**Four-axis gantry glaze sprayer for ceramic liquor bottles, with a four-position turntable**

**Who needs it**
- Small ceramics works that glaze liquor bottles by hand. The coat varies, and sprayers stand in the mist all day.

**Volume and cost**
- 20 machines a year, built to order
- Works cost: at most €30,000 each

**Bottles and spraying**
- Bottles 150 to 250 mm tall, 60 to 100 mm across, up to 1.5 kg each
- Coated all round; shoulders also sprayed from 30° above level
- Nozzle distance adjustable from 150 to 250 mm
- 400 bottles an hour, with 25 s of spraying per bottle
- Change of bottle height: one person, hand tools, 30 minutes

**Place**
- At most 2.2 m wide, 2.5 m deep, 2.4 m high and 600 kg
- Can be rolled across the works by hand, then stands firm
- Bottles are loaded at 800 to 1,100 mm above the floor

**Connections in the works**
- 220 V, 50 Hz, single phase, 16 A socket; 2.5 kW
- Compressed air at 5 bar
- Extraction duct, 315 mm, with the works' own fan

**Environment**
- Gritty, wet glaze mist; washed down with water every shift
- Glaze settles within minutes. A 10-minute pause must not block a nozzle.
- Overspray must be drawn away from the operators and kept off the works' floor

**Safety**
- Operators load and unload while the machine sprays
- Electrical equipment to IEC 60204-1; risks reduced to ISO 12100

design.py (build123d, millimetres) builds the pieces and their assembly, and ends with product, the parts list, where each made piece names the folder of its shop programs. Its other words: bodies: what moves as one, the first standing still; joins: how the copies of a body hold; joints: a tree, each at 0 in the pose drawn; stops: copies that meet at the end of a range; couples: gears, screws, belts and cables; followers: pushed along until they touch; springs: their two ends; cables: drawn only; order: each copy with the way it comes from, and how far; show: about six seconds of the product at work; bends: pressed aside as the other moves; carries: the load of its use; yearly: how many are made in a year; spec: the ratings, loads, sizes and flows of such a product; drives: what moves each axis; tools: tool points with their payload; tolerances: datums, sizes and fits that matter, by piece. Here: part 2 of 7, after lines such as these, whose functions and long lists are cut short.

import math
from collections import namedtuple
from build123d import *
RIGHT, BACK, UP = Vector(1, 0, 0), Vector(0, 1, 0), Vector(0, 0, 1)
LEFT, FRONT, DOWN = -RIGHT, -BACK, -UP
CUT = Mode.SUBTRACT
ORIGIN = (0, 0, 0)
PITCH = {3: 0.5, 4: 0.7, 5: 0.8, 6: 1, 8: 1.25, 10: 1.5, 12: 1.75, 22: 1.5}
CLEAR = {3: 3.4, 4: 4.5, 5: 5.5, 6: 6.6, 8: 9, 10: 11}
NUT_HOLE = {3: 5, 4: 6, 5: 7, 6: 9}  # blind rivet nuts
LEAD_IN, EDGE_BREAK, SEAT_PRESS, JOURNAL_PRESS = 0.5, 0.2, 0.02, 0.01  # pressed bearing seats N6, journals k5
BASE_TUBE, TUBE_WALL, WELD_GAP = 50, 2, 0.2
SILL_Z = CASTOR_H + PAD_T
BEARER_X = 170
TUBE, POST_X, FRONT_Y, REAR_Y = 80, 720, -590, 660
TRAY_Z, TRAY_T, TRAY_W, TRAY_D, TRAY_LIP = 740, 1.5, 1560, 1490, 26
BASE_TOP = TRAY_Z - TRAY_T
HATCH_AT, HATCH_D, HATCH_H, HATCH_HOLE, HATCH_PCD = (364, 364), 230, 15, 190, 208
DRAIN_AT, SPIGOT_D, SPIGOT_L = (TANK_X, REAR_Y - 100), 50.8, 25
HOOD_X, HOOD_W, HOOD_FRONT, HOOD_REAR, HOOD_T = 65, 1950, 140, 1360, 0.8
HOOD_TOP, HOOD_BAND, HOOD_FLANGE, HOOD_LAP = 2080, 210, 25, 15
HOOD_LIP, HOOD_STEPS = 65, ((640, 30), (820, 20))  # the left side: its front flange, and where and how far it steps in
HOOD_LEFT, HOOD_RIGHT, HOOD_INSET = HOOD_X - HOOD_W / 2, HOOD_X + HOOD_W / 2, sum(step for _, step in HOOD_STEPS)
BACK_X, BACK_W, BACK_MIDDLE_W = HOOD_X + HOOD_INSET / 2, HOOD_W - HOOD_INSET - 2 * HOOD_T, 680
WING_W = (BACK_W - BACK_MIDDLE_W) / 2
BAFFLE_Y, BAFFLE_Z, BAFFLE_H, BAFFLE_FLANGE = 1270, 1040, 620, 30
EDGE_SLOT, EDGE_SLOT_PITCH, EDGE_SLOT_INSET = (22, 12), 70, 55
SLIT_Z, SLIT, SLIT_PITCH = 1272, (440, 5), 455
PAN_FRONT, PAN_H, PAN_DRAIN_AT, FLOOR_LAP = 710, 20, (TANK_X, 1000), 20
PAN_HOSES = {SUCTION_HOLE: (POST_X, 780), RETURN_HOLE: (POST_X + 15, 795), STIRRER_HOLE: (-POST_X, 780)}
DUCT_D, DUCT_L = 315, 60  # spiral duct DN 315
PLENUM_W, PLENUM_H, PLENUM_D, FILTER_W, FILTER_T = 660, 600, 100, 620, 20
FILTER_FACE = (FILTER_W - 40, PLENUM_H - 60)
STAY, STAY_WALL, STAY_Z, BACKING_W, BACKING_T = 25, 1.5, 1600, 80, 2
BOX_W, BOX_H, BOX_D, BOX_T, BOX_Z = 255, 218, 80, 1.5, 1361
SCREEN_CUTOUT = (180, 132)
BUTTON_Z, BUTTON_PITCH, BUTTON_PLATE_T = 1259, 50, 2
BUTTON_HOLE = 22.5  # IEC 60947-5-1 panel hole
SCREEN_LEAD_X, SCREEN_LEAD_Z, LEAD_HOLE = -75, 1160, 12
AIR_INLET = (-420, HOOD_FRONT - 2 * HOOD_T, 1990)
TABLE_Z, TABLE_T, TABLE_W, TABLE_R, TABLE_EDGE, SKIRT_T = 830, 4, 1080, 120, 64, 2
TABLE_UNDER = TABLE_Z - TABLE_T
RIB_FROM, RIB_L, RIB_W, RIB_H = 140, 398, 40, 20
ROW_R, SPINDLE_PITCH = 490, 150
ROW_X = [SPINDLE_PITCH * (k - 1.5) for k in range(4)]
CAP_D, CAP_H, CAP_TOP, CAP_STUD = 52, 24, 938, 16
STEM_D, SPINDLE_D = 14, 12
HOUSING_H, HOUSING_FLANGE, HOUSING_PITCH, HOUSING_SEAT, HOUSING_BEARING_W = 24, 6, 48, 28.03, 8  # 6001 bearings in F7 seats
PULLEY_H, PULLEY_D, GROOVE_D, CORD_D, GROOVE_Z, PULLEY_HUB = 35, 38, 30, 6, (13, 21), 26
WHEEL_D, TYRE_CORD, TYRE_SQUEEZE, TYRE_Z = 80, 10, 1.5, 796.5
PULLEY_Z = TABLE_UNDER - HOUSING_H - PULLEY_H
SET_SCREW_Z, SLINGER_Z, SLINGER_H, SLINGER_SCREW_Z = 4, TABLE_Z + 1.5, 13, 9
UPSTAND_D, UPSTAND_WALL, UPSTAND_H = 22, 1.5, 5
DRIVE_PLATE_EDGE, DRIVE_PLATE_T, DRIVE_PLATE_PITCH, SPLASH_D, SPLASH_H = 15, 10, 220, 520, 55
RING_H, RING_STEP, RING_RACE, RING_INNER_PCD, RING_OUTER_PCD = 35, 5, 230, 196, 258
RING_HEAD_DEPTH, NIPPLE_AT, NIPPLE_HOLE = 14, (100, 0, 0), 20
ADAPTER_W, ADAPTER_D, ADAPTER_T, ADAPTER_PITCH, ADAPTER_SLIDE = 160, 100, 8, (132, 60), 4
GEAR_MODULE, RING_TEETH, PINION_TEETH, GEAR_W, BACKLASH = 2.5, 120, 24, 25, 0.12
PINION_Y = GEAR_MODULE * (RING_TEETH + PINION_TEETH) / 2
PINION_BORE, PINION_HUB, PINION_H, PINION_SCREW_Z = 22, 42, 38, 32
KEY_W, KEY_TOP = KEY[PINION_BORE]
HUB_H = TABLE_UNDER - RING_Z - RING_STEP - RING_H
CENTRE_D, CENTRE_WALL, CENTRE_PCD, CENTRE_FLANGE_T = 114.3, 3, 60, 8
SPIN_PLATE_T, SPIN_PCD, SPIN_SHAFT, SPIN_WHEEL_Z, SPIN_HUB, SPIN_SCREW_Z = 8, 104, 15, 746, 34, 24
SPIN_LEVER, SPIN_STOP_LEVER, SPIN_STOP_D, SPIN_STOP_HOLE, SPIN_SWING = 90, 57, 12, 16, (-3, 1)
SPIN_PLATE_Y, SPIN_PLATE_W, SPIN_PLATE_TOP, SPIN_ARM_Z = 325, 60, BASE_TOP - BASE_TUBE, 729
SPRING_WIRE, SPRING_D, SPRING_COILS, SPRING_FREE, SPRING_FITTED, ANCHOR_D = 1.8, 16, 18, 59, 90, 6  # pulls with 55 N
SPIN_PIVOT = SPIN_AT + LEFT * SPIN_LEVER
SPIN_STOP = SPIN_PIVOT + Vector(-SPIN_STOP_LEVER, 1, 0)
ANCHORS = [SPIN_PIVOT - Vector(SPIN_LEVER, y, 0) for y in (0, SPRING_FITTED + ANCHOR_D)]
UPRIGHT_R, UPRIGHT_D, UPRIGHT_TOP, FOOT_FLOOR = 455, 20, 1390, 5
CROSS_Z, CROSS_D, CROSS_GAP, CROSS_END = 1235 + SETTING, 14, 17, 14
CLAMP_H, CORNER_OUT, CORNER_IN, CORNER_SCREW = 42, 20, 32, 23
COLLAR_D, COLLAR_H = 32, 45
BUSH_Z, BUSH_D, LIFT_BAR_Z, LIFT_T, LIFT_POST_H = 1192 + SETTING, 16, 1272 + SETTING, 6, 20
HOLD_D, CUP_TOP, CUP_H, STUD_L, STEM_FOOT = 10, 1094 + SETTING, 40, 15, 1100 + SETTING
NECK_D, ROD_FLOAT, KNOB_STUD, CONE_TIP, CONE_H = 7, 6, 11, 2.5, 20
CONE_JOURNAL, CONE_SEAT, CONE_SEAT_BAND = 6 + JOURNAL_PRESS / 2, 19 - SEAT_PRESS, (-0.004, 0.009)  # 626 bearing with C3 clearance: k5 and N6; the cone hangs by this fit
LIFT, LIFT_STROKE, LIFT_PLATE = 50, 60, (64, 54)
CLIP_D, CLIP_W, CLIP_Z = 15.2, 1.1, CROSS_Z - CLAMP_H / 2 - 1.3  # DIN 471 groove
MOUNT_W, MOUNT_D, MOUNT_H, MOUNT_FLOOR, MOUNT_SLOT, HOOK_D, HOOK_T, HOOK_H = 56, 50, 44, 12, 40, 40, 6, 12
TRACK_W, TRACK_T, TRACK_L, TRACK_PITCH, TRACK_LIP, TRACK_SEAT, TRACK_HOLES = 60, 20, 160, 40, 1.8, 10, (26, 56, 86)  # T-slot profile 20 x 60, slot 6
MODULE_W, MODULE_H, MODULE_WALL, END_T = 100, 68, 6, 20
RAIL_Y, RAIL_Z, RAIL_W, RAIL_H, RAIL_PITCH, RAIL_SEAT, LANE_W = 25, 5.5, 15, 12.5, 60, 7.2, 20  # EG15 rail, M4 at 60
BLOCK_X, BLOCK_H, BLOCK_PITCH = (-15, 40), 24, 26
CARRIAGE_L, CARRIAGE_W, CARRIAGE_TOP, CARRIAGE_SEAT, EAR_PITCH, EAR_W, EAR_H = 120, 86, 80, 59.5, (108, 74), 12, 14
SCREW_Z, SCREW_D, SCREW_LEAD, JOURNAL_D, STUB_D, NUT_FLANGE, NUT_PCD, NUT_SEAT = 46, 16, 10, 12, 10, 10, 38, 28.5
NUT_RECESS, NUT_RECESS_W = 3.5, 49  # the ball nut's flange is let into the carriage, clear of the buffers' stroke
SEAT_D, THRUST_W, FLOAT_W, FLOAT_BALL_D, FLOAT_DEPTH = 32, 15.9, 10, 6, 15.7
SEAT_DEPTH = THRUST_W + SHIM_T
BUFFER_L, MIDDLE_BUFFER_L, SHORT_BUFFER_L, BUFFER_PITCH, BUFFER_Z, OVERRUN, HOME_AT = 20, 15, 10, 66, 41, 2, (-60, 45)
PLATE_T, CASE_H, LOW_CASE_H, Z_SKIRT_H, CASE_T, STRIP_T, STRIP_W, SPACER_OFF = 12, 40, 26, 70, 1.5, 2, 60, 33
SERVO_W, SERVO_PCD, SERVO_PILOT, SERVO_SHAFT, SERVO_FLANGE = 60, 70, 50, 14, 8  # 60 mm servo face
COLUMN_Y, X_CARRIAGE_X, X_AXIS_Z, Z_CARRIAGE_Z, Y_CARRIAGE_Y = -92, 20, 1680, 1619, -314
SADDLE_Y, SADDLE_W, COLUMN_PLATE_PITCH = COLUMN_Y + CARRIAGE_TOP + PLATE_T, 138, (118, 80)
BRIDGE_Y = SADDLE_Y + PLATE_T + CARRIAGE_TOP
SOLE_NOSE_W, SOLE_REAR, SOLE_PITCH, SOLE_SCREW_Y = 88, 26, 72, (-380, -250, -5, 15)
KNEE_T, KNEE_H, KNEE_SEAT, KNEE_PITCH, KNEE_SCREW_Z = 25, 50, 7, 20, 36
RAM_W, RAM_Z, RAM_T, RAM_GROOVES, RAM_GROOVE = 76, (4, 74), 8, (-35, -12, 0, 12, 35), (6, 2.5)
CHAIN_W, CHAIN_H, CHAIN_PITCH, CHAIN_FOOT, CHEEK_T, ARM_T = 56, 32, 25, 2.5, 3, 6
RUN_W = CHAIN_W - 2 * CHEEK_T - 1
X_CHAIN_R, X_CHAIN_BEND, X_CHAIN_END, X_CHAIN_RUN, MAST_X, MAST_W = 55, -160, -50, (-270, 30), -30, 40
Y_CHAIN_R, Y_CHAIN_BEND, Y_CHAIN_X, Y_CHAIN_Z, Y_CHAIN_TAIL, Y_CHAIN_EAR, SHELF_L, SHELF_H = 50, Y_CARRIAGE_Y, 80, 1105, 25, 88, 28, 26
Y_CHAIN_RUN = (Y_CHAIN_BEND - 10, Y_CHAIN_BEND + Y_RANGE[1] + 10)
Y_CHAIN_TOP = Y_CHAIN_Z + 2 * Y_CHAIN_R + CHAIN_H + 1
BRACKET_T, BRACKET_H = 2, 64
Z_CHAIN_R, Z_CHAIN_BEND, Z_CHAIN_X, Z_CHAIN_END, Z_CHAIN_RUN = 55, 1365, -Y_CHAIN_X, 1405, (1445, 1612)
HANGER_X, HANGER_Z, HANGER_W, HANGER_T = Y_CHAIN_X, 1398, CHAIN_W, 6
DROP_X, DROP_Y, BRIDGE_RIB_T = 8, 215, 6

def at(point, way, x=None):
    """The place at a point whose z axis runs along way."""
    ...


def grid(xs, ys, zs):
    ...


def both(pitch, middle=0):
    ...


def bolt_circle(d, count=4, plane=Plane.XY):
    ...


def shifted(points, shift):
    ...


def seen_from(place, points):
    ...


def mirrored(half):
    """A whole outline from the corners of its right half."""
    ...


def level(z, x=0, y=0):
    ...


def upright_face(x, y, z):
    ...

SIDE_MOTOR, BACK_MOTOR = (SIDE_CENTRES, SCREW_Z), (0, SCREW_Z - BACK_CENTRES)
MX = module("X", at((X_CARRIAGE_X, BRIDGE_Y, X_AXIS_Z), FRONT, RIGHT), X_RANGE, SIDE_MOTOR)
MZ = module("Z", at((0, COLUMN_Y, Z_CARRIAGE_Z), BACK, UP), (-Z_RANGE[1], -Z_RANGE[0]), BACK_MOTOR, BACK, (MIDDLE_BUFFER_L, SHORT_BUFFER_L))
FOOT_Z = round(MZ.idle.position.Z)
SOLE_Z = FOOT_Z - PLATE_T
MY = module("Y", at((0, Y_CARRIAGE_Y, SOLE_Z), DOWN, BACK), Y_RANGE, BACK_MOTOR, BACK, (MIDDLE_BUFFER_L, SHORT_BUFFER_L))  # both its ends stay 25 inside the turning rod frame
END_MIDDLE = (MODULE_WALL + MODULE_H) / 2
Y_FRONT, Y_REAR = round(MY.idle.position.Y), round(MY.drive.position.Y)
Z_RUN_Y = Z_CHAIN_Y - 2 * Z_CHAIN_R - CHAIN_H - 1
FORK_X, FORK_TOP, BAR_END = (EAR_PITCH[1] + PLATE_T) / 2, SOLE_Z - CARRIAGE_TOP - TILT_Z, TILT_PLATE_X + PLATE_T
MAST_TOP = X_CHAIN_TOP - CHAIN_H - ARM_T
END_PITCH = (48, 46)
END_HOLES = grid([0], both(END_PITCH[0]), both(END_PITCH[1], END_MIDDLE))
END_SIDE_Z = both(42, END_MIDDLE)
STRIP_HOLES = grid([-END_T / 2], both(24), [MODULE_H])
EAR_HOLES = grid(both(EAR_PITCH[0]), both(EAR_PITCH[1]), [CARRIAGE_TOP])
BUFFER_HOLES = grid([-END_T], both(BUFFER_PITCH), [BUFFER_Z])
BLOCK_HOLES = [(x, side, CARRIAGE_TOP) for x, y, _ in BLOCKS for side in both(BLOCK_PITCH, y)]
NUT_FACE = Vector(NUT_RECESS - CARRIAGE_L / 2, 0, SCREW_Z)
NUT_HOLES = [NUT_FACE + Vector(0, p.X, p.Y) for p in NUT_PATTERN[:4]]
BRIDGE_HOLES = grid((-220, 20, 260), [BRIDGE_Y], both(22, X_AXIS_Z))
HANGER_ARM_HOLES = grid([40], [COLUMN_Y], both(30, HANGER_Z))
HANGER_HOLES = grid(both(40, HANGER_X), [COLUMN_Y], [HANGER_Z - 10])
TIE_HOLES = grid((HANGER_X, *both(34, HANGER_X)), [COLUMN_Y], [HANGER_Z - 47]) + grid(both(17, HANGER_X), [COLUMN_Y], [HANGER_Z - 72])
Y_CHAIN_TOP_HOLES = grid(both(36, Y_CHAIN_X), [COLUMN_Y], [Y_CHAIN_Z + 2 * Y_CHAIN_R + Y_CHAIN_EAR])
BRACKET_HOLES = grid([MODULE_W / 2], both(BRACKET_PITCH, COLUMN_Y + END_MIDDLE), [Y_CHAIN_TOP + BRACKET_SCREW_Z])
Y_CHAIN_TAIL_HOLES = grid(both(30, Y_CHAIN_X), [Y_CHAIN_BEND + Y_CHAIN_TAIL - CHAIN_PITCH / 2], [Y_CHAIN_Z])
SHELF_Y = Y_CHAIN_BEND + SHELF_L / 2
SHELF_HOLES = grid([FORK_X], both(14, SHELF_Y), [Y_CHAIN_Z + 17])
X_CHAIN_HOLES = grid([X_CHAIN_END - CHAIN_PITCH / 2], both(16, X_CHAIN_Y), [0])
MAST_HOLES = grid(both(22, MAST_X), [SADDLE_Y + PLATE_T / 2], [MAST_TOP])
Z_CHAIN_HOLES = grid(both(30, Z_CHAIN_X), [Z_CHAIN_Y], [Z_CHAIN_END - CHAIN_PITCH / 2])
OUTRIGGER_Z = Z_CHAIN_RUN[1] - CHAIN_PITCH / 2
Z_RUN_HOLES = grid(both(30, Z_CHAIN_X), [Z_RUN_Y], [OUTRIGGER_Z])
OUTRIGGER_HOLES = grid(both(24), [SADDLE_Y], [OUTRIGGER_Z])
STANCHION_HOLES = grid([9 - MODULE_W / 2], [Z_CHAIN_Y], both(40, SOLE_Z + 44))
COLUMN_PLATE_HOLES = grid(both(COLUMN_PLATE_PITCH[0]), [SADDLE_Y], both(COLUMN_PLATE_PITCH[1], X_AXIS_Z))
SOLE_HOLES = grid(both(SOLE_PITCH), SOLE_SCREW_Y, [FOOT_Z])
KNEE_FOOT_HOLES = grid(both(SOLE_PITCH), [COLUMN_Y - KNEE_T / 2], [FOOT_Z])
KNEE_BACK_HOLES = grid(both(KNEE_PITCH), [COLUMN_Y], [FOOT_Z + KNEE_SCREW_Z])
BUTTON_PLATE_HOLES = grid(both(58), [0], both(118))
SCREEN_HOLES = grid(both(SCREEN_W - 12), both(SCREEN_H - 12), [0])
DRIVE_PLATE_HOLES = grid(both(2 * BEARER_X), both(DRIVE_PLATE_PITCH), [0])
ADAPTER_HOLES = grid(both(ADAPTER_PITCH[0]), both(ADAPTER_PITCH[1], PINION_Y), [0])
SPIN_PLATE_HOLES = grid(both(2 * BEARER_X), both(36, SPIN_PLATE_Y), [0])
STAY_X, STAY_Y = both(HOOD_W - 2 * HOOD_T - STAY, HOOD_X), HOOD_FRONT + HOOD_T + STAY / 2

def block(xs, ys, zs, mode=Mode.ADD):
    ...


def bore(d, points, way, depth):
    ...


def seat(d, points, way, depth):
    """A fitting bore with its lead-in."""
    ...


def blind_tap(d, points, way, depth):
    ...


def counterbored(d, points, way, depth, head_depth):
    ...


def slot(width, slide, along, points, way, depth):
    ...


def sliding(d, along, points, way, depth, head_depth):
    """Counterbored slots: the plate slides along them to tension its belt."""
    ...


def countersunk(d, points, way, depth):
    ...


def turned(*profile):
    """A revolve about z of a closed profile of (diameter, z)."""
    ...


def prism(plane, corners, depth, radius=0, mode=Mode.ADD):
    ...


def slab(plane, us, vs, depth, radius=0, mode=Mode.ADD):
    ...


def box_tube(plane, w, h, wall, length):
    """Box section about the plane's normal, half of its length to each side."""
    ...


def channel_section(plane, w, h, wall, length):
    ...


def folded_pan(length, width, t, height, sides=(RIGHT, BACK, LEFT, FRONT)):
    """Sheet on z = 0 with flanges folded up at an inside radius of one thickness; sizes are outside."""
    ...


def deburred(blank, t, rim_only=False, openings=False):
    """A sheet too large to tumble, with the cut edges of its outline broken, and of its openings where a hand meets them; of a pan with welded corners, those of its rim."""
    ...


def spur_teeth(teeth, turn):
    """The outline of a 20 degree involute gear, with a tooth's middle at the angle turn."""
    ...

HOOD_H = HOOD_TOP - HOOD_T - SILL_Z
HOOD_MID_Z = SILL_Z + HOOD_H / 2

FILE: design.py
def edge_slots(x, middle, count):
    with BuildSketch() as slots:
        with Locations((x, middle)), GridLocations(0, EDGE_SLOT_PITCH, 1, count):
            SlotOverall(*EDGE_SLOT)
    extrude(slots.sketch, HOOD_T, mode=CUT)


def make_hood_back_blank():  # the middle one of three panels; it laps behind the other two
    with BuildPart() as wall:
        slab(Plane.XY, both(BACK_MIDDLE_W + 2 * HOOD_LAP), both(HOOD_H), HOOD_T)
        slab(Plane.XY, both(FILTER_FACE[0]), both(FILTER_FACE[1], BAFFLE_Z - HOOD_MID_Z), HOOD_T, 20, CUT)
    return wall.part


def make_hood_back():
    return deburred(make_hood_back_blank(), HOOD_T)


def back_wing(side):
    with BuildPart() as wall:
        folded_pan(WING_W, HOOD_H, HOOD_T, HOOD_FLANGE, (LEFT * side,))
        edge_slots(side * (WING_W / 2 - EDGE_SLOT_INSET), BAFFLE_Z + 7 * EDGE_SLOT_PITCH - HOOD_MID_Z, 4)
    return wall.part


def make_left_hood_back():
    return deburred(back_wing(-1), HOOD_T)


def make_right_hood_back():
    return deburred(back_wing(1), HOOD_T)


def make_hood_roof_blank():
    with BuildPart() as roof:
        folded_pan(HOOD_W, HOOD_REAR - HOOD_FRONT + 2 * HOOD_T, HOOD_T, HOOD_BAND, (FRONT,))
        bore(BUTTON_HOLE, [(HOOD_X - AIR_INLET[0], 0, HOOD_TOP - AIR_INLET[2])], FRONT, HOOD_REAR)
    return roof.part


def make_hood_roof():
    return deburred(make_hood_roof_blank(), HOOD_T)


PAN_W, PAN_D = HOOD_W - HOOD_STEPS[0][1] - 2 * HOOD_T, HOOD_REAR - HOOD_T - PAN_FRONT
HOOD_PAN = Pos(HOOD_X + HOOD_STEPS[0][1] / 2, PAN_FRONT + PAN_D / 2, BASE_TOP - PAN_H)


def make_hood_pan():  # runs from under the tray's edge, beneath the baffle, to the hood's back; its seams are welded watertight, but its rear edge must still grow by 0.8 to meet the back's middle panel
    rear = PAN_D / 2
    with BuildPart() as pan:
        folded_pan(PAN_W, PAN_D, HOOD_T, PAN_H, (FRONT,))
        block((-PAN_W / 2, HOOD_STEPS[1][1] - PAN_W / 2), (HOOD_STEPS[1][0] - WELD_GAP - HOOD_PAN.position.Y, rear), (0, HOOD_T), CUT)
        for x in both(BACK_MIDDLE_W + 2 * HOOD_T, BACK_X - HOOD_PAN.position.X):  # clears the flanges of the hood's back
            block(both(2 * HOOD_T + 2 * WELD_GAP, x), (rear - HOOD_FLANGE, rear), (0, HOOD_T), CUT)
        for hole, (x, y) in PAN_HOSES.items():
            bore(hole, seen_from(HOOD_PAN, [(x, y, BASE_TOP - PAN_H)]), UP, HOOD_T)
        bore(32, seen_from(HOOD_PAN, [(*PAN_DRAIN_AT, BASE_TOP - PAN_H)]), UP, HOOD_T)  # drain
    return pan.part


FLOOR_D, FLOOR_IN = PAN_FRONT - STAY_Y - STAY / 2 - WELD_GAP, TRAY_W / 2 - FLOOR_LAP
FLOOR_Y = PAN_FRONT - FLOOR_D / 2
LEFT_FLOOR_W, RIGHT_FLOOR_W = -HOOD_LEFT - HOOD_T - FLOOR_IN, HOOD_RIGHT - HOOD_T - FLOOR_IN


def hood_floor(side, width):
    """Laps under the tray's edge, and drains into the pan behind it."""
    with BuildPart() as floor:
        folded_pan(width, FLOOR_D, HOOD_T, TRAY_LIP, (FRONT,))
        block(sorted((-side * width / 2, side * (FLOOR_LAP + WELD_GAP - width / 2))), (-FLOOR_D / 2, 2 * HOOD_T - FLOOR_D / 2), (0, TRAY_LIP), CUT)
    return floor.part


def make_left_hood_floor():
    with BuildPart() as floor:
        add(deburred(hood_floor(-1, LEFT_FLOOR_W), HOOD_T, rim_only=True))
        block((-LEFT_FLOOR_W / 2, HOOD_STEPS[0][1] - LEFT_FLOOR_W / 2), (HOOD_STEPS[0][0] - WELD_GAP - FLOOR_Y, FLOOR_D / 2), (0, HOOD_T), CUT)
    return floor.part


def make_right_hood_floor():
    return deburred(hood_floor(1, RIGHT_FLOOR_W), HOOD_T, rim_only=True)


def baffle_half(side):
    with BuildPart() as baffle:
        folded_pan(BACK_W / 2, BAFFLE_H, HOOD_T, BAFFLE_FLANGE)
        edge_slots(side * (BACK_W / 4 - EDGE_SLOT_INSET), EDGE_SLOT_PITCH / 2, 7)
        slot(SLIT[1], SLIT[0] - SLIT[1], RIGHT, grid(both(SLIT_PITCH), [BAFFLE_Z - SLIT_Z], [0]), UP, HOOD_T)
    return baffle.part


def make_baffle():
    return deburred(baffle_half(1), HOOD_T, rim_only=True)


def make_left_baffle():
    return deburred(baffle_half(-1), HOOD_T, rim_only=True)


def make_plenum():  # the filter drops in from above, against the hood's wall
    with BuildPart() as plenum:
        folded_pan(PLENUM_W, PLENUM_H, HOOD_T, PLENUM_D)
        block(both(FILTER_W + 2), both(PLENUM_H), (PLENUM_D - FILTER_T - 1, PLENUM_D), CUT)
        bore(DUCT_D - 10, [ORIGIN], UP, HOOD_T)
    return plenum.part


def hood_stay(plane, start, end):
    with BuildPart() as stay:
        box_tube(plane.offset((start + end) / 2), STAY, STAY, STAY_WALL, end - start)
    return stay.part


def make_hood_post():
    return hood_stay(Plane.XY, SILL_Z, SILL_Z + HOOD_H)


def make_hood_foot():
    return hood_stay(Plane.YZ, STAY_X[0] - STAY / 2, STAY_X[1] + STAY / 2)


def make_hood_rafter():
    return hood_stay(Plane.ZX, HOOD_FRONT, HOOD_REAR)


def make_hood_lintel():
    return hood_stay(Plane.YZ, STAY_X[0] + STAY / 2, STAY_X[1] - STAY / 2)


def make_inlet_backing():  # stands between the lintel and the roof, behind its band, and takes the push on the air coupling
    with BuildPart() as plate:
        slab(Plane.XZ.offset(-BACKING_T), both(BACKING_W), (HOOD_TOP - HOOD_BAND + STAY - AIR_INLET[2], HOOD_TOP - 2 * HOOD_T - AIR_INLET[2]), BACKING_T, 2)
        bore(BUTTON_HOLE, [ORIGIN], BACK, BACKING_T)
    return plate.part


def make_left_hood_tie():
    return hood_stay(Plane.YZ, STAY_X[0] + STAY / 2, -POST_X - TUBE / 2)


def make_right_hood_tie():
    return hood_stay(Plane.YZ, POST_X + TUBE / 2, STAY_X[1] - STAY / 2)


def thin_ring(d, t, height):
    with BuildPart() as ring:
        with BuildSketch():
            Circle(d / 2)
            Circle(d / 2 - t, mode=CUT)
        extrude(amount=height)
    return ring.part


def make_duct_collar():
    with BuildPart() as collar:
        add(thin_ring(DUCT_D - 1, HOOD_T, DUCT_L))
        chamfer(collar.edges().filter_by(GeomType.CIRCLE), EDGE_BREAK)
    return collar.part


def make_splash_collar():
    return thin_ring(SPLASH_D, TRAY_T, SPLASH_H)


def make_hatch_collar():
    return thin_ring(HATCH_D, TRAY_T, HATCH_H)


def make_tray_collar():  # one keeps glaze from the spin shaft, two take the drain hoses of the tray and the hood's pan
    return thin_ring(SPIGOT_D, TUBE_WALL, SPIGOT_L)


LID_X, LID_Z, LID_FLANGE = both(180), 12, 20


def make_screen_box_blank():
    with BuildPart() as box:
        folded_pan(BOX_W, BOX_H, BOX_T, BOX_D)
        slab(Plane.XY, both(SCREEN_CUTOUT[0]), both(SCREEN_CUTOUT[1]), BOX_T, 1, CUT)
        bore(CLEAR[3], SCREEN_HOLES, UP, BOX_T)
        bore(LEAD_HOLE, [(SCREEN_LEAD_X, BOX_H / 2, BOX_D / 2)], FRONT, BOX_T)
        bore(CLEAR[3], grid(LID_X, [BOX_H / 2], [BOX_D - LID_Z]), FRONT, BOX_H)
    return box.part


def make_screen_box():
    return deburred(make_screen_box_blank(), BOX_T, rim_only=True)


def make_screen_lid():
    with BuildPart() as lid:
        folded_pan(BOX_W - 2 * BOX_T - 1, BOX_H - 2 * BOX_T, BOX_T, LID_FLANGE, (FRONT, BACK))
        bore(NUT_HOLE[3], grid(LID_X, [BOX_H / 2], [LID_Z]), FRONT, BOX_H)
    return lid.part


def make_button_plate():
    with BuildPart() as plate:
        with BuildSketch(Plane.XZ):
            RectangleRounded(72, 134, 3)
        extrude(amount=BUTTON_PLATE_T)
        bore(BUTTON_HOLE, grid([0], [0], both(BUTTON_PITCH)), FRONT, BUTTON_PLATE_T)
        bore(CLEAR[4], BUTTON_PLATE_HOLES, FRONT, BUTTON_PLATE_T)
    return plate.part


# ---------------------------------------------------------------- index and spin drives

def make_drive_plate():
    x, y, back = BEARER_X + DRIVE_PLATE_EDGE, DRIVE_PLATE_PITCH / 2 + DRIVE_PLATE_EDGE, PINION_Y + ADAPTER_D / 2 + 8
    with BuildPart() as plate:
        prism(Plane.XY, [(-x, -y), (x, -y), (x, y), (ADAPTER_W / 2 + 6, y + 20), (ADAPTER_W / 2 + 6, back), (-ADAPTER_W / 2 - 6, back), (-ADAPTER_W / 2 - 6, y + 20), (-x, y)], DRIVE_PLATE_T, 8)
        bore(8, bolt_circle(RING_INNER_PCD, 8) + ADAPTER_HOLES, UP, DRIVE_PLATE_T)
        bore(CLEAR[8], bolt_circle(CENTRE_PCD), UP, DRIVE_PLATE_T)
        bore(7, DRIVE_PLATE_HOLES, UP, DRIVE_PLATE_T)
        bore(NIPPLE_HOLE, [NIPPLE_AT], UP, DRIVE_PLATE_T)
        bore(72, [(0, PINION_Y, 0)], UP, DRIVE_PLATE_T)  # the pinion drops out through it
    return plate.part


def make_reducer_adapter():  # slides on its slots to set the backlash; four screws from below free the whole index drive
    with BuildPart() as plate:
        slab(Plane.XY, both(ADAPTER_W), both(ADAPTER_D, PINION_Y), ADAPTER_T, 5)
        bore(80.4, [(0, PINION_Y, 0)], UP, ADAPTER_T)  # 90 mm gearbox face: pilot 80, bolt circle 100
        countersunk(6, bolt_circle(100, 4, level(ADAPTER_T, 0, PINION_Y)), DOWN, ADAPTER_T)
        slot(CLEAR[8], ADAPTER_SLIDE, BACK, ADAPTER_HOLES, UP, ADAPTER_T)
    return plate.part


def make_pinion_blank():
    tip_d, drilled = GEAR_MODULE * (PINION_TEETH + 2), PINION_BORE - 0.5
    with BuildPart() as blank:
        turned((PINION_BORE + 1, 0), (tip_d, 0), (tip_d, GEAR_W), (PINION_HUB, GEAR_W), (PINION_HUB, PINION_H - LEAD_IN), (PINION_HUB - 1, PINION_H), (drilled, PINION_H), (drilled, 0.75))
    return blank.part


def make_pinion():
    with BuildPart() as pinion:
        extrude(spur_teeth(PINION_TEETH, 0), GEAR_W, dir=UP)
        turned((0, GEAR_W), (PINION_HUB, GEAR_W), (PINION_HUB, PINION_H - LEAD_IN), (PINION_HUB - 1, PINION_H), (0, PINION_H))
        seat(PINION_BORE, [ORIGIN], UP, PINION_H)
        block((0, KEY_TOP), both(KEY_W), (0, PINION_H), CUT)  # DIN 6885 keyway
        bore(6, [(-PINION_HUB / 2, 0, PINION_SCREW_Z)], RIGHT, PINION_HUB / 2)
    return pinion.part


def make_table_hub():
    with BuildPart() as hub:
        turned((216, -3), (RING_RACE - 1.2, -3), (RING_RACE - 0.2, -2.5), (RING_RACE - 0.2, 0), (2 * RIB_FROM, 0), (2 * RIB_FROM, HUB_H), (RING_RACE - 0.4, HUB_H), (RING_RACE - 0.4, HUB_H + 9.5), (RING_RACE - 1.4, HUB_H + 10), (216, HUB_H + 10))
        bore(CLEAR[8], bolt_circle(RING_OUTER_PCD, 8), UP, HUB_H)
    return hub.part


def make_spin_plate():
    x, (front, back) = BEARER_X + BASE_TUBE / 4, both(SPIN_PLATE_W, SPIN_PLATE_Y)
    left, right, tip = SPIN_STOP.X - 14, SPIN_PIVOT.X + 20, SPIN_PIVOT.Y + 18
    with BuildPart() as plate:
        prism(Plane.XY, [(x, front), (x, back), (right, back), (right, tip), (left, tip), (left, back), (-x, back), (-x, front)], SPIN_PLATE_T, 5)
        bore(7, SPIN_PLATE_HOLES, UP, SPIN_PLATE_T)
        bore(CLEAR[8], [SPIN_PIVOT], UP, SPIN_PLATE_T)
        bore(6, ANCHORS[1:], UP, SPIN_PLATE_T)
        slot(CLEAR[6], 6, BACK, [SPIN_STOP], UP, SPIN_PLATE_T)  # the stop is set here, and follows the tyre's wear
    return plate.part


def make_spin_arm():  # the motor hangs at one end, and the spring at the other presses its tyre on the row wheel
    half = [(-SPIN_LEVER - 48, 48), (48 - SPIN_LEVER, 48), (SPIN_LEVER + 12, 10)]
    with BuildPart() as arm:
        prism(Plane.XY, [(x, -y) for x, y in half] + half[::-1], SPIN_PLATE_T, 6)
        bore(SPIN_SHAFT + 5, [(-SPIN_LEVER, 0, 0), ORIGIN], UP, SPIN_PLATE_T)
        bore(6, [*bolt_circle(SPIN_PCD, 4, level(0, -SPIN_LEVER)), (SPIN_LEVER, 0, 0)], UP, SPIN_PLATE_T)
        bore(4, grid(both(HOUSING_PITCH), [0], [0]), UP, SPIN_PLATE_T)
        bore(SPIN_STOP_HOLE, [(SPIN_STOP_LEVER, 0, 0)], UP, SPIN_PLATE_T)
    return arm.part


def make_spin_pivot():
    journal, top = SPINDLE_D + JOURNAL_PRESS, SPIN_ARM_Z - SPIN_PLATE_TOP
    shoulder = top - HOUSING_H
    with BuildPart() as pivot:
        turned((0, 0), (24, 0), (25, LEAD_IN), (25, shoulder - 2), (16, shoulder - 2), (16, shoulder), (journal, shoulder), (journal, top + LEAD_IN), (journal - 1, top + 1), (0, top + 1))  # two 6001 bearings
        blind_tap(8, [ORIGIN], UP, 10)
    return pivot.part


def make_spin_stop():
    with BuildPart() as stop:
        plain_rod(SPIN_STOP_D, SPIN_ARM_Z + SPIN_PLATE_T - SPIN_PLATE_TOP)
        blind_tap(6, [ORIGIN], UP, 14)
    return stop.part


def make_spin_spring():  # hooked into the grooves of two anchors
    return thin_ring(SPRING_D, SPRING_WIRE, SPRING_FITTED)


def make_spin_wheel():
    tyre_z, rim_d = TYRE_Z - SPIN_WHEEL_Z, WHEEL_D - TYRE_CORD
    with BuildPart() as wheel:
        turned((SPIN_SHAFT + 1, 0), (SPIN_HUB, 0), (SPIN_HUB, tyre_z - 6.5), (rim_d, tyre_z - 6.5), (rim_d, tyre_z + 6.5), (SPIN_SHAFT, tyre_z + 6.5), (SPIN_SHAFT, LEAD_IN))
        with Locations((0, 0, tyre_z)):
            Torus(rim_d / 2, TYRE_CORD / 2, mode=CUT)
        bore(6, [(-SPIN_HUB / 2, 0, SPIN_SCREW_Z)], RIGHT, SPIN_HUB / 2)
    return wheel.part


# ---------------------------------------------------------------- turntable

ROWS = [Rot(0, 0, 90 * k) for k in range(4)]
SPINDLES = [row * Pos(x, -ROW_R, 0) for row in ROWS for x in ROW_X]
CORNERS = [row * Pos(UPRIGHT_R, -UPRIGHT_R, 0) for row in ROWS]


def make_table_top_blank():
    with BuildPart() as top:
        with BuildSketch():
            RectangleRounded(TABLE_W, TABLE_W, TABLE_R)
            Circle(RING_RACE / 2, mode=CUT)
            with Locations(*SPINDLES):
                Circle((UPSTAND_D + WELD_GAP) / 2, mode=CUT)
                with GridLocations(HOUSING_PITCH, 0, 2, 1):
                    Circle(2, mode=CUT)
            with Locations(*CORNERS, *bolt_circle(RING_OUTER_PCD, 8)):
                Circle(CLEAR[8] / 2, mode=CUT)
        extrude(amount=TABLE_T)
    return top.part


def make_table_top():
    return deburred(make_table_top_blank(), TABLE_T)


def make_table_skirt():
    half, straight = TABLE_W / 2, TABLE_W / 2 - TABLE_R
    with BuildPart() as skirt:
        with BuildSketch():
            RectangleRounded(TABLE_W, TABLE_W, TABLE_R)
            RectangleRounded(TABLE_W - 2 * SKIRT_T, TABLE_W - 2 * SKIRT_T, TABLE_R - SKIRT_T, mode=CUT)
        extrude(amount=TABLE_EDGE - TABLE_T)
        block((20 - straight, half), (-half, 20 - straight), (0, TABLE_EDGE), Mode.INTERSECT)
    return skirt.part


def make_table_rib():
    with BuildPart() as rib:
        box_tube(Plane.YZ, RIB_W, RIB_H, TUBE_WALL, RIB_L)
    return rib.part


def make_spindle_upstand():  # welded all round: what lies on the table cannot reach the bearings
    return thin_ring(UPSTAND_D, UPSTAND_WALL, TABLE_T + UPSTAND_H)


def make_spindle_housing():  # the bearings slip into their seats, so that no pressing goes through their balls
    with BuildPart() as housing:
        turned((24, 0), (35, 0), (36, LEAD_IN), (36, HOUSING_H - HOUSING_FLANGE), (60, HOUSING_H - HOUSING_FLANGE), (60, HOUSING_H), (24, HOUSING_H))
        seat(HOUSING_SEAT, [ORIGIN], UP, HOUSING_BEARING_W + 0.5)
        seat(HOUSING_SEAT, [(0, 0, HOUSING_H)], DOWN, HOUSING_BEARING_W)
        bore(CLEAR[4], grid(both(HOUSING_PITCH), [0], [HOUSING_H]), DOWN, HOUSING_FLANGE)
    return housing.part


def make_bearing_spacer():
    with BuildPart() as spacer:
        sleeve(16, SPINDLE_D + 0.2, HOUSING_H - 2 * HOUSING_BEARING_W)
    return spacer.part


def stud_end(d, z, length, relief=0):
    """Profile of a threaded end that rises from a shoulder at z."""
    root = d - 1.6 * PITCH[d]
    neck = [(root, z), (root, z + relief), (d, z + relief)] if relief else [(d, z)]
    return [*neck, (d, z + length - (d - root) / 2), (root, z + length), (0, z + length)]


def make_spindle():
    journal, tail, top = SPINDLE_D + JOURNAL_PRESS, SPINDLE_D - 0.03, CAP_TOP - CAP_H - TABLE_UNDER
    foot = PULLEY_Z - TABLE_UNDER
    with BuildPart() as spindle:
        turned((0, foot), (tail - 1, foot), (tail, foot + LEAD_IN), (tail, -HOUSING_H), (journal, LEAD_IN - HOUSING_H), (journal, 0),
               (STEM_D, 0), (STEM_D, top - LEAD_IN), (STEM_D - 1, top), *stud_end(6, top, CAP_STUD, 2))
    return spindle.part


def make_bottle_cap():
    with BuildPart() as cap:
        turned((0, 0), (34, 0), (40, CAP_H - 9), (CAP_D - 2, CAP_H - 9), (CAP_D, CAP_H - 8), (CAP_D, CAP_H - 1), (CAP_D - 2, CAP_H), (0, CAP_H))
        blind_tap(6, [ORIGIN], UP, CAP_STUD + 2)
    return cap.part


def make_slinger():
    with BuildPart() as slinger:
        turned((STEM_D, 0), (36, 0), (36, 4), (PULLEY_HUB + 2, 6), (PULLEY_HUB + 2, SLINGER_H), (STEM_D, SLINGER_H))
        bore(UPSTAND_D + 3, [ORIGIN], UP, UPSTAND_H)  # its skirt hangs over the upstand
        bore(4, [(-PULLEY_HUB / 2 - 1, 0, SLINGER_SCREW_Z)], RIGHT, PULLEY_HUB / 2)
    return slinger.part


def spindle_pulley(rim_d):
    low, step, top = GROOVE_Z[0] - 5, GROOVE_Z[1] + 5, PULLEY_H - 2
    rim = [(PULLEY_D, step), (rim_d, step)] if rim_d > PULLEY_D else []
    with BuildPart() as pulley:
        turned((SPINDLE_D, 0), (PULLEY_HUB, 0), (PULLEY_HUB, low), (PULLEY_D, low), *rim, (rim_d, top), (16, top), (16, PULLEY_H), (SPINDLE_D + 1, PULLEY_H), (SPINDLE_D, PULLEY_H - LEAD_IN))
        with BuildSketch(Plane.XZ):
            with Locations(*[(GROOVE_D / 2 + CORD_D, z) for z in GROOVE_Z]):
                SlotOverall(2 * CORD_D, CORD_D)
        revolve(axis=Axis.Z, mode=CUT)
        bore(4, [(-PULLEY_HUB / 2, 0, SET_SCREW_Z)], RIGHT, PULLEY_HUB / 2)
    return pulley.part


def make_spindle_pulley():
    return spindle_pulley(PULLEY_D)


def make_row_wheel():
    return spindle_pulley(WHEEL_D)


# ---------------------------------------------------------------- rod frame and hold-downs

def plain_rod(d, length):
    turned((0, 0), (d - 2, 0), (d, 1), (d, length - 1), (d - 2, length), (0, length))


def sleeve(outside, inside, length):
    turned((inside + 1, 0), (outside - 1, 0), (outside, LEAD_IN), (outside, length - LEAD_IN), (outside - 1, length), (inside + 1, length), (inside, length - LEAD_IN), (inside, LEAD_IN))


def make_upright():
    with BuildPart() as upright:
        plain_rod(UPRIGHT_D, UPRIGHT_TOP - TABLE_Z - FOOT_FLOOR)
        blind_tap(8, [ORIGIN], UP, 14)
    return upright.part


def make_upright_foot():
    with BuildPart() as foot:
        turned((CLEAR[8], 0), (44, 0), (44, 5), (42, 6), (28, 6), (28, 33), (26, 34), (CLEAR[8], 34))
        seat(UPRIGHT_D + 0.25, [(0, 0, 34)], DOWN, 34 - FOOT_FLOOR)
    return foot.part


def make_height_collar():
    with BuildPart() as collar:
        sleeve(COLLAR_D, UPRIGHT_D + 0.25, COLLAR_H)
        bore(6, [(-COLLAR_D / 2, 0, COLLAR_H / 2)], RIGHT, COLLAR_D / 2)
    return collar.part


def make_corner_block():
    socket = CORNER_IN - CROSS_END + 0.5
    with BuildPart() as corner:
        slab(level(-CLAMP_H / 2), (-CORNER_IN, CORNER_OUT), (-CORNER_OUT, CORNER_IN), CLAMP_H, 3)
        seat(UPRIGHT_D + 0.25, [(0, 0, -CLAMP_H / 2)], UP, CLAMP_H)
        seat(CROSS_D + 0.25, grid([-CORNER_IN], [0], both(CROSS_GAP)), RIGHT, socket)
        seat(CROSS_D + 0.25, grid([0], [CORNER_IN], both(CROSS_GAP)), FRONT, socket)
        bore(8, [(CORNER_OUT, 0, 0)], LEFT, CORNER_OUT)
        bore(6, grid([-CORNER_SCREW], [-CORNER_OUT], both(CROSS_GAP)), BACK, CORNER_OUT)  # a set screw on each rod's end
        bore(6, grid([CORNER_OUT], [CORNER_SCREW], both(CROSS_GAP)), LEFT, CORNER_OUT)
    return corner.part


def make_cross_rod():
    with BuildPart() as rod:
        with BuildSketch(Plane.YZ):
            Circle(CROSS_D / 2)
        extrude(amount=UPRIGHT_R - CROSS_END, both=True)
    return rod.part


def make_guide_block():
    rods_y = ROW_R - UPRIGHT_R
    with BuildPart() as guide:
        slab(level(-CLAMP_H / 2), both(22), (-11, rods_y + 11), CLAMP_H, 3)
        seat(BUSH_D, [(0, 0, -CLAMP_H / 2)], UP, CLAMP_H)
        seat(CROSS_D + 0.25, grid([-11], [rods_y], both(CROSS_GAP)), RIGHT, 22)
        for side in (UP, DOWN):
            bore(4, [(0, rods_y, side.Z * CLAMP_H / 2)], -side, (CLAMP_H - CROSS_GAP) / 2)
    return guide.part


def make_guide_bush():
    shoulder, top, shank, inside = CROSS_Z + CLAMP_H / 2 - BUSH_Z, LIFT_BAR_Z - BUSH_Z, BUSH_D + 0.08, HOLD_D + 0.25
    groove = [(shank, CLIP_Z - BUSH_Z), (CLIP_D, CLIP_Z - BUSH_Z), (CLIP_D, CLIP_Z + CLIP_W - BUSH_Z), (shank, CLIP_Z + CLIP_W - BUSH_Z)]
    with BuildPart() as bush:
        turned((inside + 1, 0), (15, 0), (shank, 1), *groove, (shank, shoulder), (20, shoulder), (20, top - 1), (18, top), (inside, top), (inside, LEAD_IN))
    return bush.part


def make_hold_down_rod():  # its neck floats in the lift bar, so that each cone lies on its own bottle
    shoulder, top = LIFT_BAR_Z - ROD_FLOAT - CUP_TOP, LIFT_BAR_Z + LIFT_T - CUP_TOP
    with BuildPart() as rod:
        turned((0, -7), (5, -7), (CONE_JOURNAL, -6.5), (CONE_JOURNAL, 0), (HOLD_D - 1, 0), (HOLD_D, LEAD_IN),  # 626 bearing seat
               (HOLD_D, shoulder), (NECK_D, shoulder), (NECK_D, top), *stud_end(6, top, KNOB_STUD, 2))
    return rod.part


def make_lift_stem():
    top = LIFT_BAR_Z - STEM_FOOT
    with BuildPart() as stem:
        turned((0, 0), (HOLD_D - 2, 0), (HOLD_D, 1), (HOLD_D, top), *stud_end(6, top, STUD_L))
    return stem.part


def make_mouth_cone():
    with BuildPart() as cone:
        turned((0, -CUP_H), (CONE_TIP, -CUP_H), (26, CONE_H - CUP_H), (32, CONE_H - CUP_H), (34, CONE_H - CUP_H + 1), (34, -1), (32, 0), (0, 0))
        seat(CONE_SEAT, [ORIGIN], DOWN, 6)  # 626 bearing seat
        bore(16, [ORIGIN], DOWN, 10)
    return cone.part


def make_lift_bar_blank():
    with BuildPart() as bar:
        with BuildSketch():
            RectangleRounded(3 * SPINDLE_PITCH + 40, 24, 4)
        extrude(amount=LIFT_T)
        bore(NECK_D + 1, grid(ROW_X, [0], [0]), UP, LIFT_T)
        bore(CLEAR[6], [ORIGIN], UP, LIFT_T)
    return bar.part


def make_lift_bar():
    return deburred(make_lift_bar_blank(), LIFT_T)


def make_lift_post():
    with BuildPart() as post:
        plain_rod(STEM_D, LIFT_POST_H)
        bore(6, [ORIGIN], UP, LIFT_POST_H)
    return post.part


def make_lift_plate():
    with BuildPart() as plate:
        with BuildSketch():
            RectangleRounded(*LIFT_PLATE, 4)
        extrude(amount=LIFT_T)
        countersunk(6, [(0, 0, LIFT_T)], DOWN, LIFT_T)
    return plate.part


def make_cylinder_mount():  # slides on its track; the cylinder is turned to suit its ports, and locked by its nut
    with BuildPart() as mount:
        slab(Plane.XY, both(MOUNT_W), both(MOUNT_D), MOUNT_H, 3)
        block(both(MOUNT_W), both(MOUNT_SLOT), (MOUNT_FLOOR, MOUNT_H), CUT)
        bore(22.5, [ORIGIN], UP, MOUNT_FLOOR)  # ISO 6432 mounting thread M22 x 1.5
        bore(CLEAR[5], grid(both(TRACK_PITCH), [-MOUNT_D / 2], [MOUNT_FLOOR / 2]), BACK, MOUNT_D)
    return mount.part


def make_lifter_hook():
    with BuildPart() as hook:
        turned((0, -HOOK_H), (18, -HOOK_H), (18, -HOOK_T), (HOOK_D - 2, -HOOK_T), (HOOK_D, 1 - HOOK_T), (HOOK_D, -1), (HOOK_D - 2, 0), (0, 0))
        bore(10, [ORIGIN], DOWN, HOOK_H)  # ISO 6432 rod thread M10 x 1.25
    return hook.part


# ---------------------------------------------------------------- linear modules

def rail_holes(m):
    count = int((m.length - 2 * END_T - 24) // RAIL_PITCH) + 1
    return [m.length / 2 + RAIL_PITCH * (k - (count - 1) / 2) for k in range(count)]


def module_channel(m):
    with BuildPart() as channel:
        channel_section(Plane.YZ, MODULE_W, MODULE_H, MODULE_WALL, m.length)
        for y in both(2 * RAIL_Y - RAIL_W + LANE_W):  # milled seats; each rail is pushed against the rib between them
            block((0, m.length), both(LANE_W, y), (RAIL_Z, MODULE_WALL), CUT)
        bore(4, grid(rail_holes(m), both(2 * RAIL_Y), [0]), UP, MODULE_WALL)
        for side in (FRONT, BACK):
            countersunk(6, grid(both(m.length - END_T, m.length / 2), [side.Y * MODULE_W / 2], END_SIDE_Z), -side, MODULE_WALL)
        bore(8, [(m.length + HOME_AT[0], m.home.Y * MODULE_W / 2, HOME_AT[1])], -m.home, MODULE_WALL)  # proximity switch M8 x 1
    return channel.part


def make_x_channel():
    with BuildPart() as channel:
        add(module_channel(MX))
        bore(6, seen_from(MX.idle, BRIDGE_HOLES), UP, MODULE_WALL)
    return channel.part


def make_z_channel():
    with BuildPart() as channel:
        add(module_channel(MZ))
        bore(4, seen_from(MZ.idle, HANGER_ARM_HOLES), UP, MODULE_WALL)
        bore(6, seen_from(MZ.idle, KNEE_BACK_HOLES), UP, MODULE_WALL)
        bore(4, seen_from(MZ.idle, BRACKET_HOLES), FRONT, MODULE_WALL)
    return channel.part


def make_y_channel():
    with BuildPart() as channel:
        add(module_channel(MY))
        bore(6, seen_from(MY.idle, shifted(SOLE_HOLES + KNEE_FOOT_HOLES, DOWN * PLATE_T)), UP, MODULE_WALL)
    return channel.part

def cover_holes(m):
    return STRIP_HOLES + shifted(STRIP_HOLES, (END_T - m.length, 0, 0))


def cover_strip(m):
    with BuildPart() as strip:
        slab(level(MODULE_H), (0.5 - m.length, -0.5), both(STRIP_W), STRIP_T, 2)
        bore(CLEAR[3], cover_holes(m), UP, STRIP_T)
    return strip.part


def make_x_cover():
    return deburred(cover_strip(MX), STRIP_T)


def make_z_cover():
    return deburred(cover_strip(MZ), STRIP_T)


def make_y_cover():
    return deburred(cover_strip(MY), STRIP_T)


def make_end_block():
    width = MODULE_W - 2 * MODULE_WALL - 0.1
    with BuildPart() as end:
        slab(Plane.YZ.offset(-END_T), both(width), (MODULE_WALL, MODULE_H), END_T, 2)
        seat(SEAT_D, [(0, 0, SCREW_Z)], LEFT, SEAT_DEPTH)  # 3201 or 6201 bearing
        bore(25, [(0, 0, SCREW_Z)], LEFT, END_T)
        bore(6, END_HOLES, LEFT, END_T)
        bore(5, BUFFER_HOLES, RIGHT, END_T)
        for side in (FRONT, BACK):
            blind_tap(6, grid([-END_T / 2], [side.Y * width / 2], END_SIDE_Z), -side, 12)
        blind_tap(3, STRIP_HOLES, DOWN, 6)
    return end.part


def make_carriage_blank():
    floor = RAIL_Z + BLOCK_H
    with BuildPart() as carriage:
        slab(level(floor), both(CARRIAGE_L), both(CARRIAGE_W), CARRIAGE_TOP - EAR_H - floor, 2)
        with BuildSketch(level(CARRIAGE_TOP - EAR_H)):  # the ears' round noses part the seals' lips
            with GridLocations(0, EAR_PITCH[1], 1, 2):
                SlotOverall(CARRIAGE_L, EAR_W)
        extrude(amount=EAR_H)
    return carriage.part


def make_carriage():
    floor = RAIL_Z + BLOCK_H
    with BuildPart() as carriage:
        add(make_carriage_blank())
        block((-CARRIAGE_L / 2, NUT_FACE.X), both(NUT_RECESS_W), (floor, CARRIAGE_TOP), CUT)
        bore(SCREW_D + 1.5, [NUT_FACE], RIGHT, CARRIAGE_L)
        seat(NUT_SEAT, [NUT_FACE], RIGHT, 38)  # 1610 ball nut, DIN 69051; the screw centres it before its flange is tightened
        blind_tap(5, NUT_HOLES, RIGHT, 12)
        counterbored(4, BLOCK_HOLES, DOWN, CARRIAGE_TOP - floor, CARRIAGE_TOP - CARRIAGE_SEAT)
        blind_tap(5, EAR_HOLES, DOWN, 12)
    return carriage.part


def case_posts(motor):
    y, z = motor[0] / 2, (motor[1] + SCREW_Z) / 2
    return grid([PLATE_T], [y], both(2 * SPACER_OFF, z)) if motor[0] else grid([PLATE_T], both(2 * SPACER_OFF), [z])


SIDE_CASE, Z_PLATE, Z_CASE, Y_CASE = ((-50, 180), (2, 90)), (both(106), (-74, 72)), (both(110), (-76, 72)), (both(MODULE_W), (-74, 72))


def motor_plate(case, motor, geared):
    with BuildPart() as plate:
        slab(Plane.YZ, *case, PLATE_T, 3)
        bore(26, [(0, 0, SCREW_Z)], RIGHT, PLATE_T)
        sliding(6, BACK if motor[0] else UP, shifted(END_HOLES, RIGHT * PLATE_T), LEFT, PLATE_T, 6.5)
        bore(SERVO_PILOT + 0.4, [(0, *motor)], RIGHT, PLATE_T)
        if geared:
            countersunk(5, bolt_circle(SERVO_PCD, 4, upright_face(PLATE_T, *motor)), LEFT, PLATE_T)
        else:
            bore(5, bolt_circle(SERVO_PCD, 4, upright_face(0, *motor)), RIGHT, PLATE_T)
        bore(4, case_posts(motor), LEFT, PLATE_T)
    return plate.part


def make_x_motor_plate():
    return motor_plate(SIDE_CASE, SIDE_MOTOR, False)


def make_z_motor_plate():
    return motor_plate(Z_PLATE, BACK_MOTOR, True)


def make_y_motor_plate():
    with BuildPart() as plate:
        add(motor_plate(Y_CASE, BACK_MOTOR, False))
        bore(5, seen_from(MY.drive, shifted(STANCHION_HOLES, BACK * ARM_T)), RIGHT, PLATE_T)
    return plate.part


def case_place(case, height=CASE_H):
    return at((PLATE_T + height, sum(case[0]) / 2, sum(case[1]) / 2), LEFT, BACK)


def belt_case(case, motor, height=CASE_H):
    with BuildPart() as cover:
        folded_pan(case[0][1] - case[0][0], case[1][1] - case[1][0], CASE_T, height)
        bore(CLEAR[4], seen_from(case_place(case, height), case_posts(motor)), DOWN, height)
    return cover.part


def make_x_belt_case():
    return belt_case(SIDE_CASE, SIDE_MOTOR)


def make_belt_case():  # a hood over the column's top; its rear side ends on the motor plate, clear of the carriage
    width, depth = [high - low for low, high in Z_CASE]
    with BuildPart() as cover:
        folded_pan(width, depth, CASE_T, Z_SKIRT_H)
        block(both(width), (-depth / 2, CASE_T - depth / 2), (LOW_CASE_H, Z_SKIRT_H), CUT)
        bore(CLEAR[4], seen_from(case_place(Z_CASE, LOW_CASE_H), case_posts(BACK_MOTOR)), DOWN, LOW_CASE_H)
    return cover.part


def make_y_belt_case():
    return belt_case(Y_CASE, BACK_MOTOR, LOW_CASE_H)


def make_end_plate():
    with BuildPart() as plate:
        slab(Plane.YZ, both(MODULE_W), (0, MODULE_H), PLATE_T, 2)
        counterbored(6, shifted(END_HOLES, RIGHT * PLATE_T), LEFT, PLATE_T, 6.5)
    return plate.part


# ---------------------------------------------------------------- gantry

def ears(m):
    return [(m.carriage * Pos(p)).position for p in EAR_HOLES]


SADDLE_FOOT, (SADDLE_WAIST, SADDLE_TOP) = Z_CARRIAGE_Z - CARRIAGE_L / 2 - 4, both(MODULE_W, X_AXIS_Z)


def make_saddle():
    left, right, (mast_left, mast_right), half = -SADDLE_W / 2, X_CARRIAGE_X + CARRIAGE_L / 2 + 4, both(MAST_W, MAST_X), MODULE_W / 2
    with BuildPart() as saddle:
        prism(Plane.XZ.offset(-SADDLE_Y - PLATE_T), [(-half, SADDLE_FOOT), (half, SADDLE_FOOT), (half, SADDLE_WAIST), (right, SADDLE_WAIST), (right, SADDLE_TOP), (mast_right, SADDLE_TOP), (mast_right, MAST_TOP),
                                                     (mast_left, MAST_TOP), (mast_left, SADDLE_TOP), (left, SADDLE_TOP), (left, SADDLE_WAIST), (-half, SADDLE_WAIST)], PLATE_T, 3)
        counterbored(5, shifted(ears(MX), FRONT * PLATE_T), BACK, PLATE_T, 6)
        counterbored(5, OUTRIGGER_HOLES, BACK, PLATE_T, 6)
        bore(6, COLUMN_PLATE_HOLES, BACK, PLATE_T)
        blind_tap(4, MAST_HOLES, DOWN, 8)
    return saddle.part


def make_column_plate():  # goes onto the Z carriage at the bench; its wings are screwed to the saddle beside the column
    half = [(MODULE_W / 2, SADDLE_FOOT), (MODULE_W / 2, SADDLE_WAIST), (SADDLE_W / 2, SADDLE_WAIST), (SADDLE_W / 2, SADDLE_TOP)]
    with BuildPart() as plate:
        prism(Plane.XZ.offset(-SADDLE_Y), mirrored(half), PLATE_T, 3)
        counterbored(5, shifted(ears(MZ), BACK * PLATE_T), FRONT, PLATE_T, 6)
        counterbored(6, shifted(COLUMN_PLATE_HOLES, FRONT * PLATE_T), BACK, PLATE_T, 6.5)
    return plate.part


def make_chain_arm():
    (left, right), ties = both(MAST_W, MAST_X), grid(both(54, DROP_X), [DROP_Y - 50], [MAST_TOP])
    (start, end), (front, back) = (X_CHAIN_END - 22, DROP_X + 35), (BRIDGE_Y, DROP_Y - 40)
    with BuildPart() as arm:
        prism(level(MAST_TOP), [(left, SADDLE_Y - 2), (right, SADDLE_Y - 2), (right, front), (end, front), (end, back), (start, back), (start, front), (left, front)], ARM_T, 3)
        bore(5.5, ties, UP, ARM_T)  # a cable tie holds the loom here
        bore(CLEAR[4], MAST_HOLES, UP, ARM_T)
        bore(4, shifted(X_CHAIN_HOLES, UP * MAST_TOP), UP, ARM_T)
    return arm.part


def make_chain_outrigger():  # reaches back under the bridge to the fixed end of the Z carrier
    root, (left, right) = SADDLE_Y + PLATE_T, both(RUN_W, Z_CHAIN_X)
    with BuildPart() as arm:
        prism(level(OUTRIGGER_Z - PLATE_T / 2), [(-20, root), (20, root), (20, root + 20), (right, Z_RUN_Y), (left, Z_RUN_Y), (left, Z_RUN_Y - 20)], PLATE_T, 3)
        blind_tap(5, shifted(OUTRIGGER_HOLES, BACK * PLATE_T), BACK, 12)
        blind_tap(4, Z_RUN_HOLES, FRONT, 8)
    return arm.part


def make_chain_stanchion():  # rises from the Y motor plate, and carries the moving end of the Z carrier
    (left, right), (outer, inner), foot, waist = both(RUN_W, Z_CHAIN_X), both(18, STANCHION_HOLES[0][0]), STANCHION_HOLES[0][2] - 10, STANCHION_HOLES[1][2] + 10
    with BuildPart() as stanchion:
        prism(Plane.XZ.offset(-Y_REAR), [(outer, foot), (inner, foot), (inner, waist), (right, Z_CHAIN_END), (left, Z_CHAIN_END), (left, Z_CHAIN_BEND)], ARM_T, 3)
        bore(CLEAR[5], STANCHION_HOLES, BACK, ARM_T)
        bore(4, Z_CHAIN_HOLES, BACK, ARM_T)
    return stanchion.part


def make_ram():  # the grooved nose of the Y beam; it closes the floating bearing's seat
    with BuildPart() as ram:
        slab(Plane.YZ, both(RAM_W), RAM_Z, RAM_T, 2)
        for y in RAM_GROOVES:
            block((RAM_T - RAM_GROOVE[1], RAM_T), both(RAM_GROOVE[0], y), RAM_Z, CUT)
        countersunk(6, shifted(END_HOLES, RIGHT * RAM_T), LEFT, RAM_T)
    return ram.part


def make_sole_plate():  # under the column's foot, and along the back of the Y beam
    half = [(SOLE_NOSE_W / 2, Y_FRONT), (MODULE_W / 2, COLUMN_Y - KNEE_T), (MODULE_W / 2, SOLE_REAR)]
    with BuildPart() as sole:
        with BuildSketch(level(SOLE_Z)) as outline:
            Polygon(*mirrored(half), align=None)
            ends = outline.vertices().group_by(Axis.Y)
            fillet(ends[0] + ends[-1], 3)
        extrude(amount=PLATE_T)
        counterbored(6, grid(both(END_PITCH[0]), both(END_PITCH[1], COLUMN_Y + END_MIDDLE), [SOLE_Z]), UP, PLATE_T, 6.5)
        counterbored(6, SOLE_HOLES, DOWN, PLATE_T, 6.5)
        bore(CLEAR[6], KNEE_FOOT_HOLES, DOWN, PLATE_T)
    return sole.part


def make_knee_plate():  # braces the column on the sole plate
    with BuildPart() as knee:
        slab(Plane.XZ.offset(-COLUMN_Y), both(MODULE_W), (FOOT_Z, FOOT_Z + KNEE_H), KNEE_T, 2)
        counterbored(6, shifted(KNEE_FOOT_HOLES, UP * KNEE_H), DOWN, KNEE_H, KNEE_H - KNEE_SEAT)
        counterbored(6, shifted(KNEE_BACK_HOLES, FRONT * KNEE_T), BACK, KNEE_T, 6.5)
    return knee.part


def make_hanger_arm():
    with BuildPart() as arm:
        slab(Plane.XZ.offset(-COLUMN_Y), (22, HANGER_X + HANGER_W / 2), both(58, HANGER_Z), HANGER_T, 2)
        bore(CLEAR[4], HANGER_ARM_HOLES + HANGER_HOLES, FRONT, HANGER_T)
    return arm.part


def make_chain_hanger():
    with BuildPart() as hanger:
        slab(Plane.XZ.offset(-COLUMN_Y - HANGER_T), both(HANGER_W, HANGER_X), (HANGER_Z - 118, HANGER_Z + 10), HANGER_T, 2)
        bore(4, HANGER_HOLES + Y_CHAIN_TOP_HOLES, BACK, HANGER_T)
        bore(CLEAR[4], TIE_HOLES, BACK, HANGER_T)  # for the ties of the Z motor's cable and the glaze hose
    return hanger.part


SHELF_W, SHELF_T = Y_CHAIN_X + CHAIN_W / 2 - FORK_X, 2
SHELF = Pos(FORK_X + SHELF_W / 2, SHELF_Y, Y_CHAIN_Z - SHELF_T)


def make_chain_shelf():
    with BuildPart() as shelf:
        folded_pan(SHELF_W, SHELF_L, SHELF_T, SHELF_H, (LEFT,))
        bore(NUT_HOLE[4], seen_from(SHELF, Y_CHAIN_TAIL_HOLES), DOWN, SHELF_T)
        bore(CLEAR[4], seen_from(SHELF, SHELF_HOLES), RIGHT, SHELF_T)
    return shelf.part


BRACKET_W, BRACKET_L = Y_CHAIN_X + (RUN_W - MODULE_W) / 2, Y_CHAIN_RUN[1] - COLUMN_Y + BRACKET_T
BRACKET = Pos((MODULE_W + BRACKET_W) / 2, Y_CHAIN_RUN[1] - BRACKET_L / 2, Y_CHAIN_TOP)
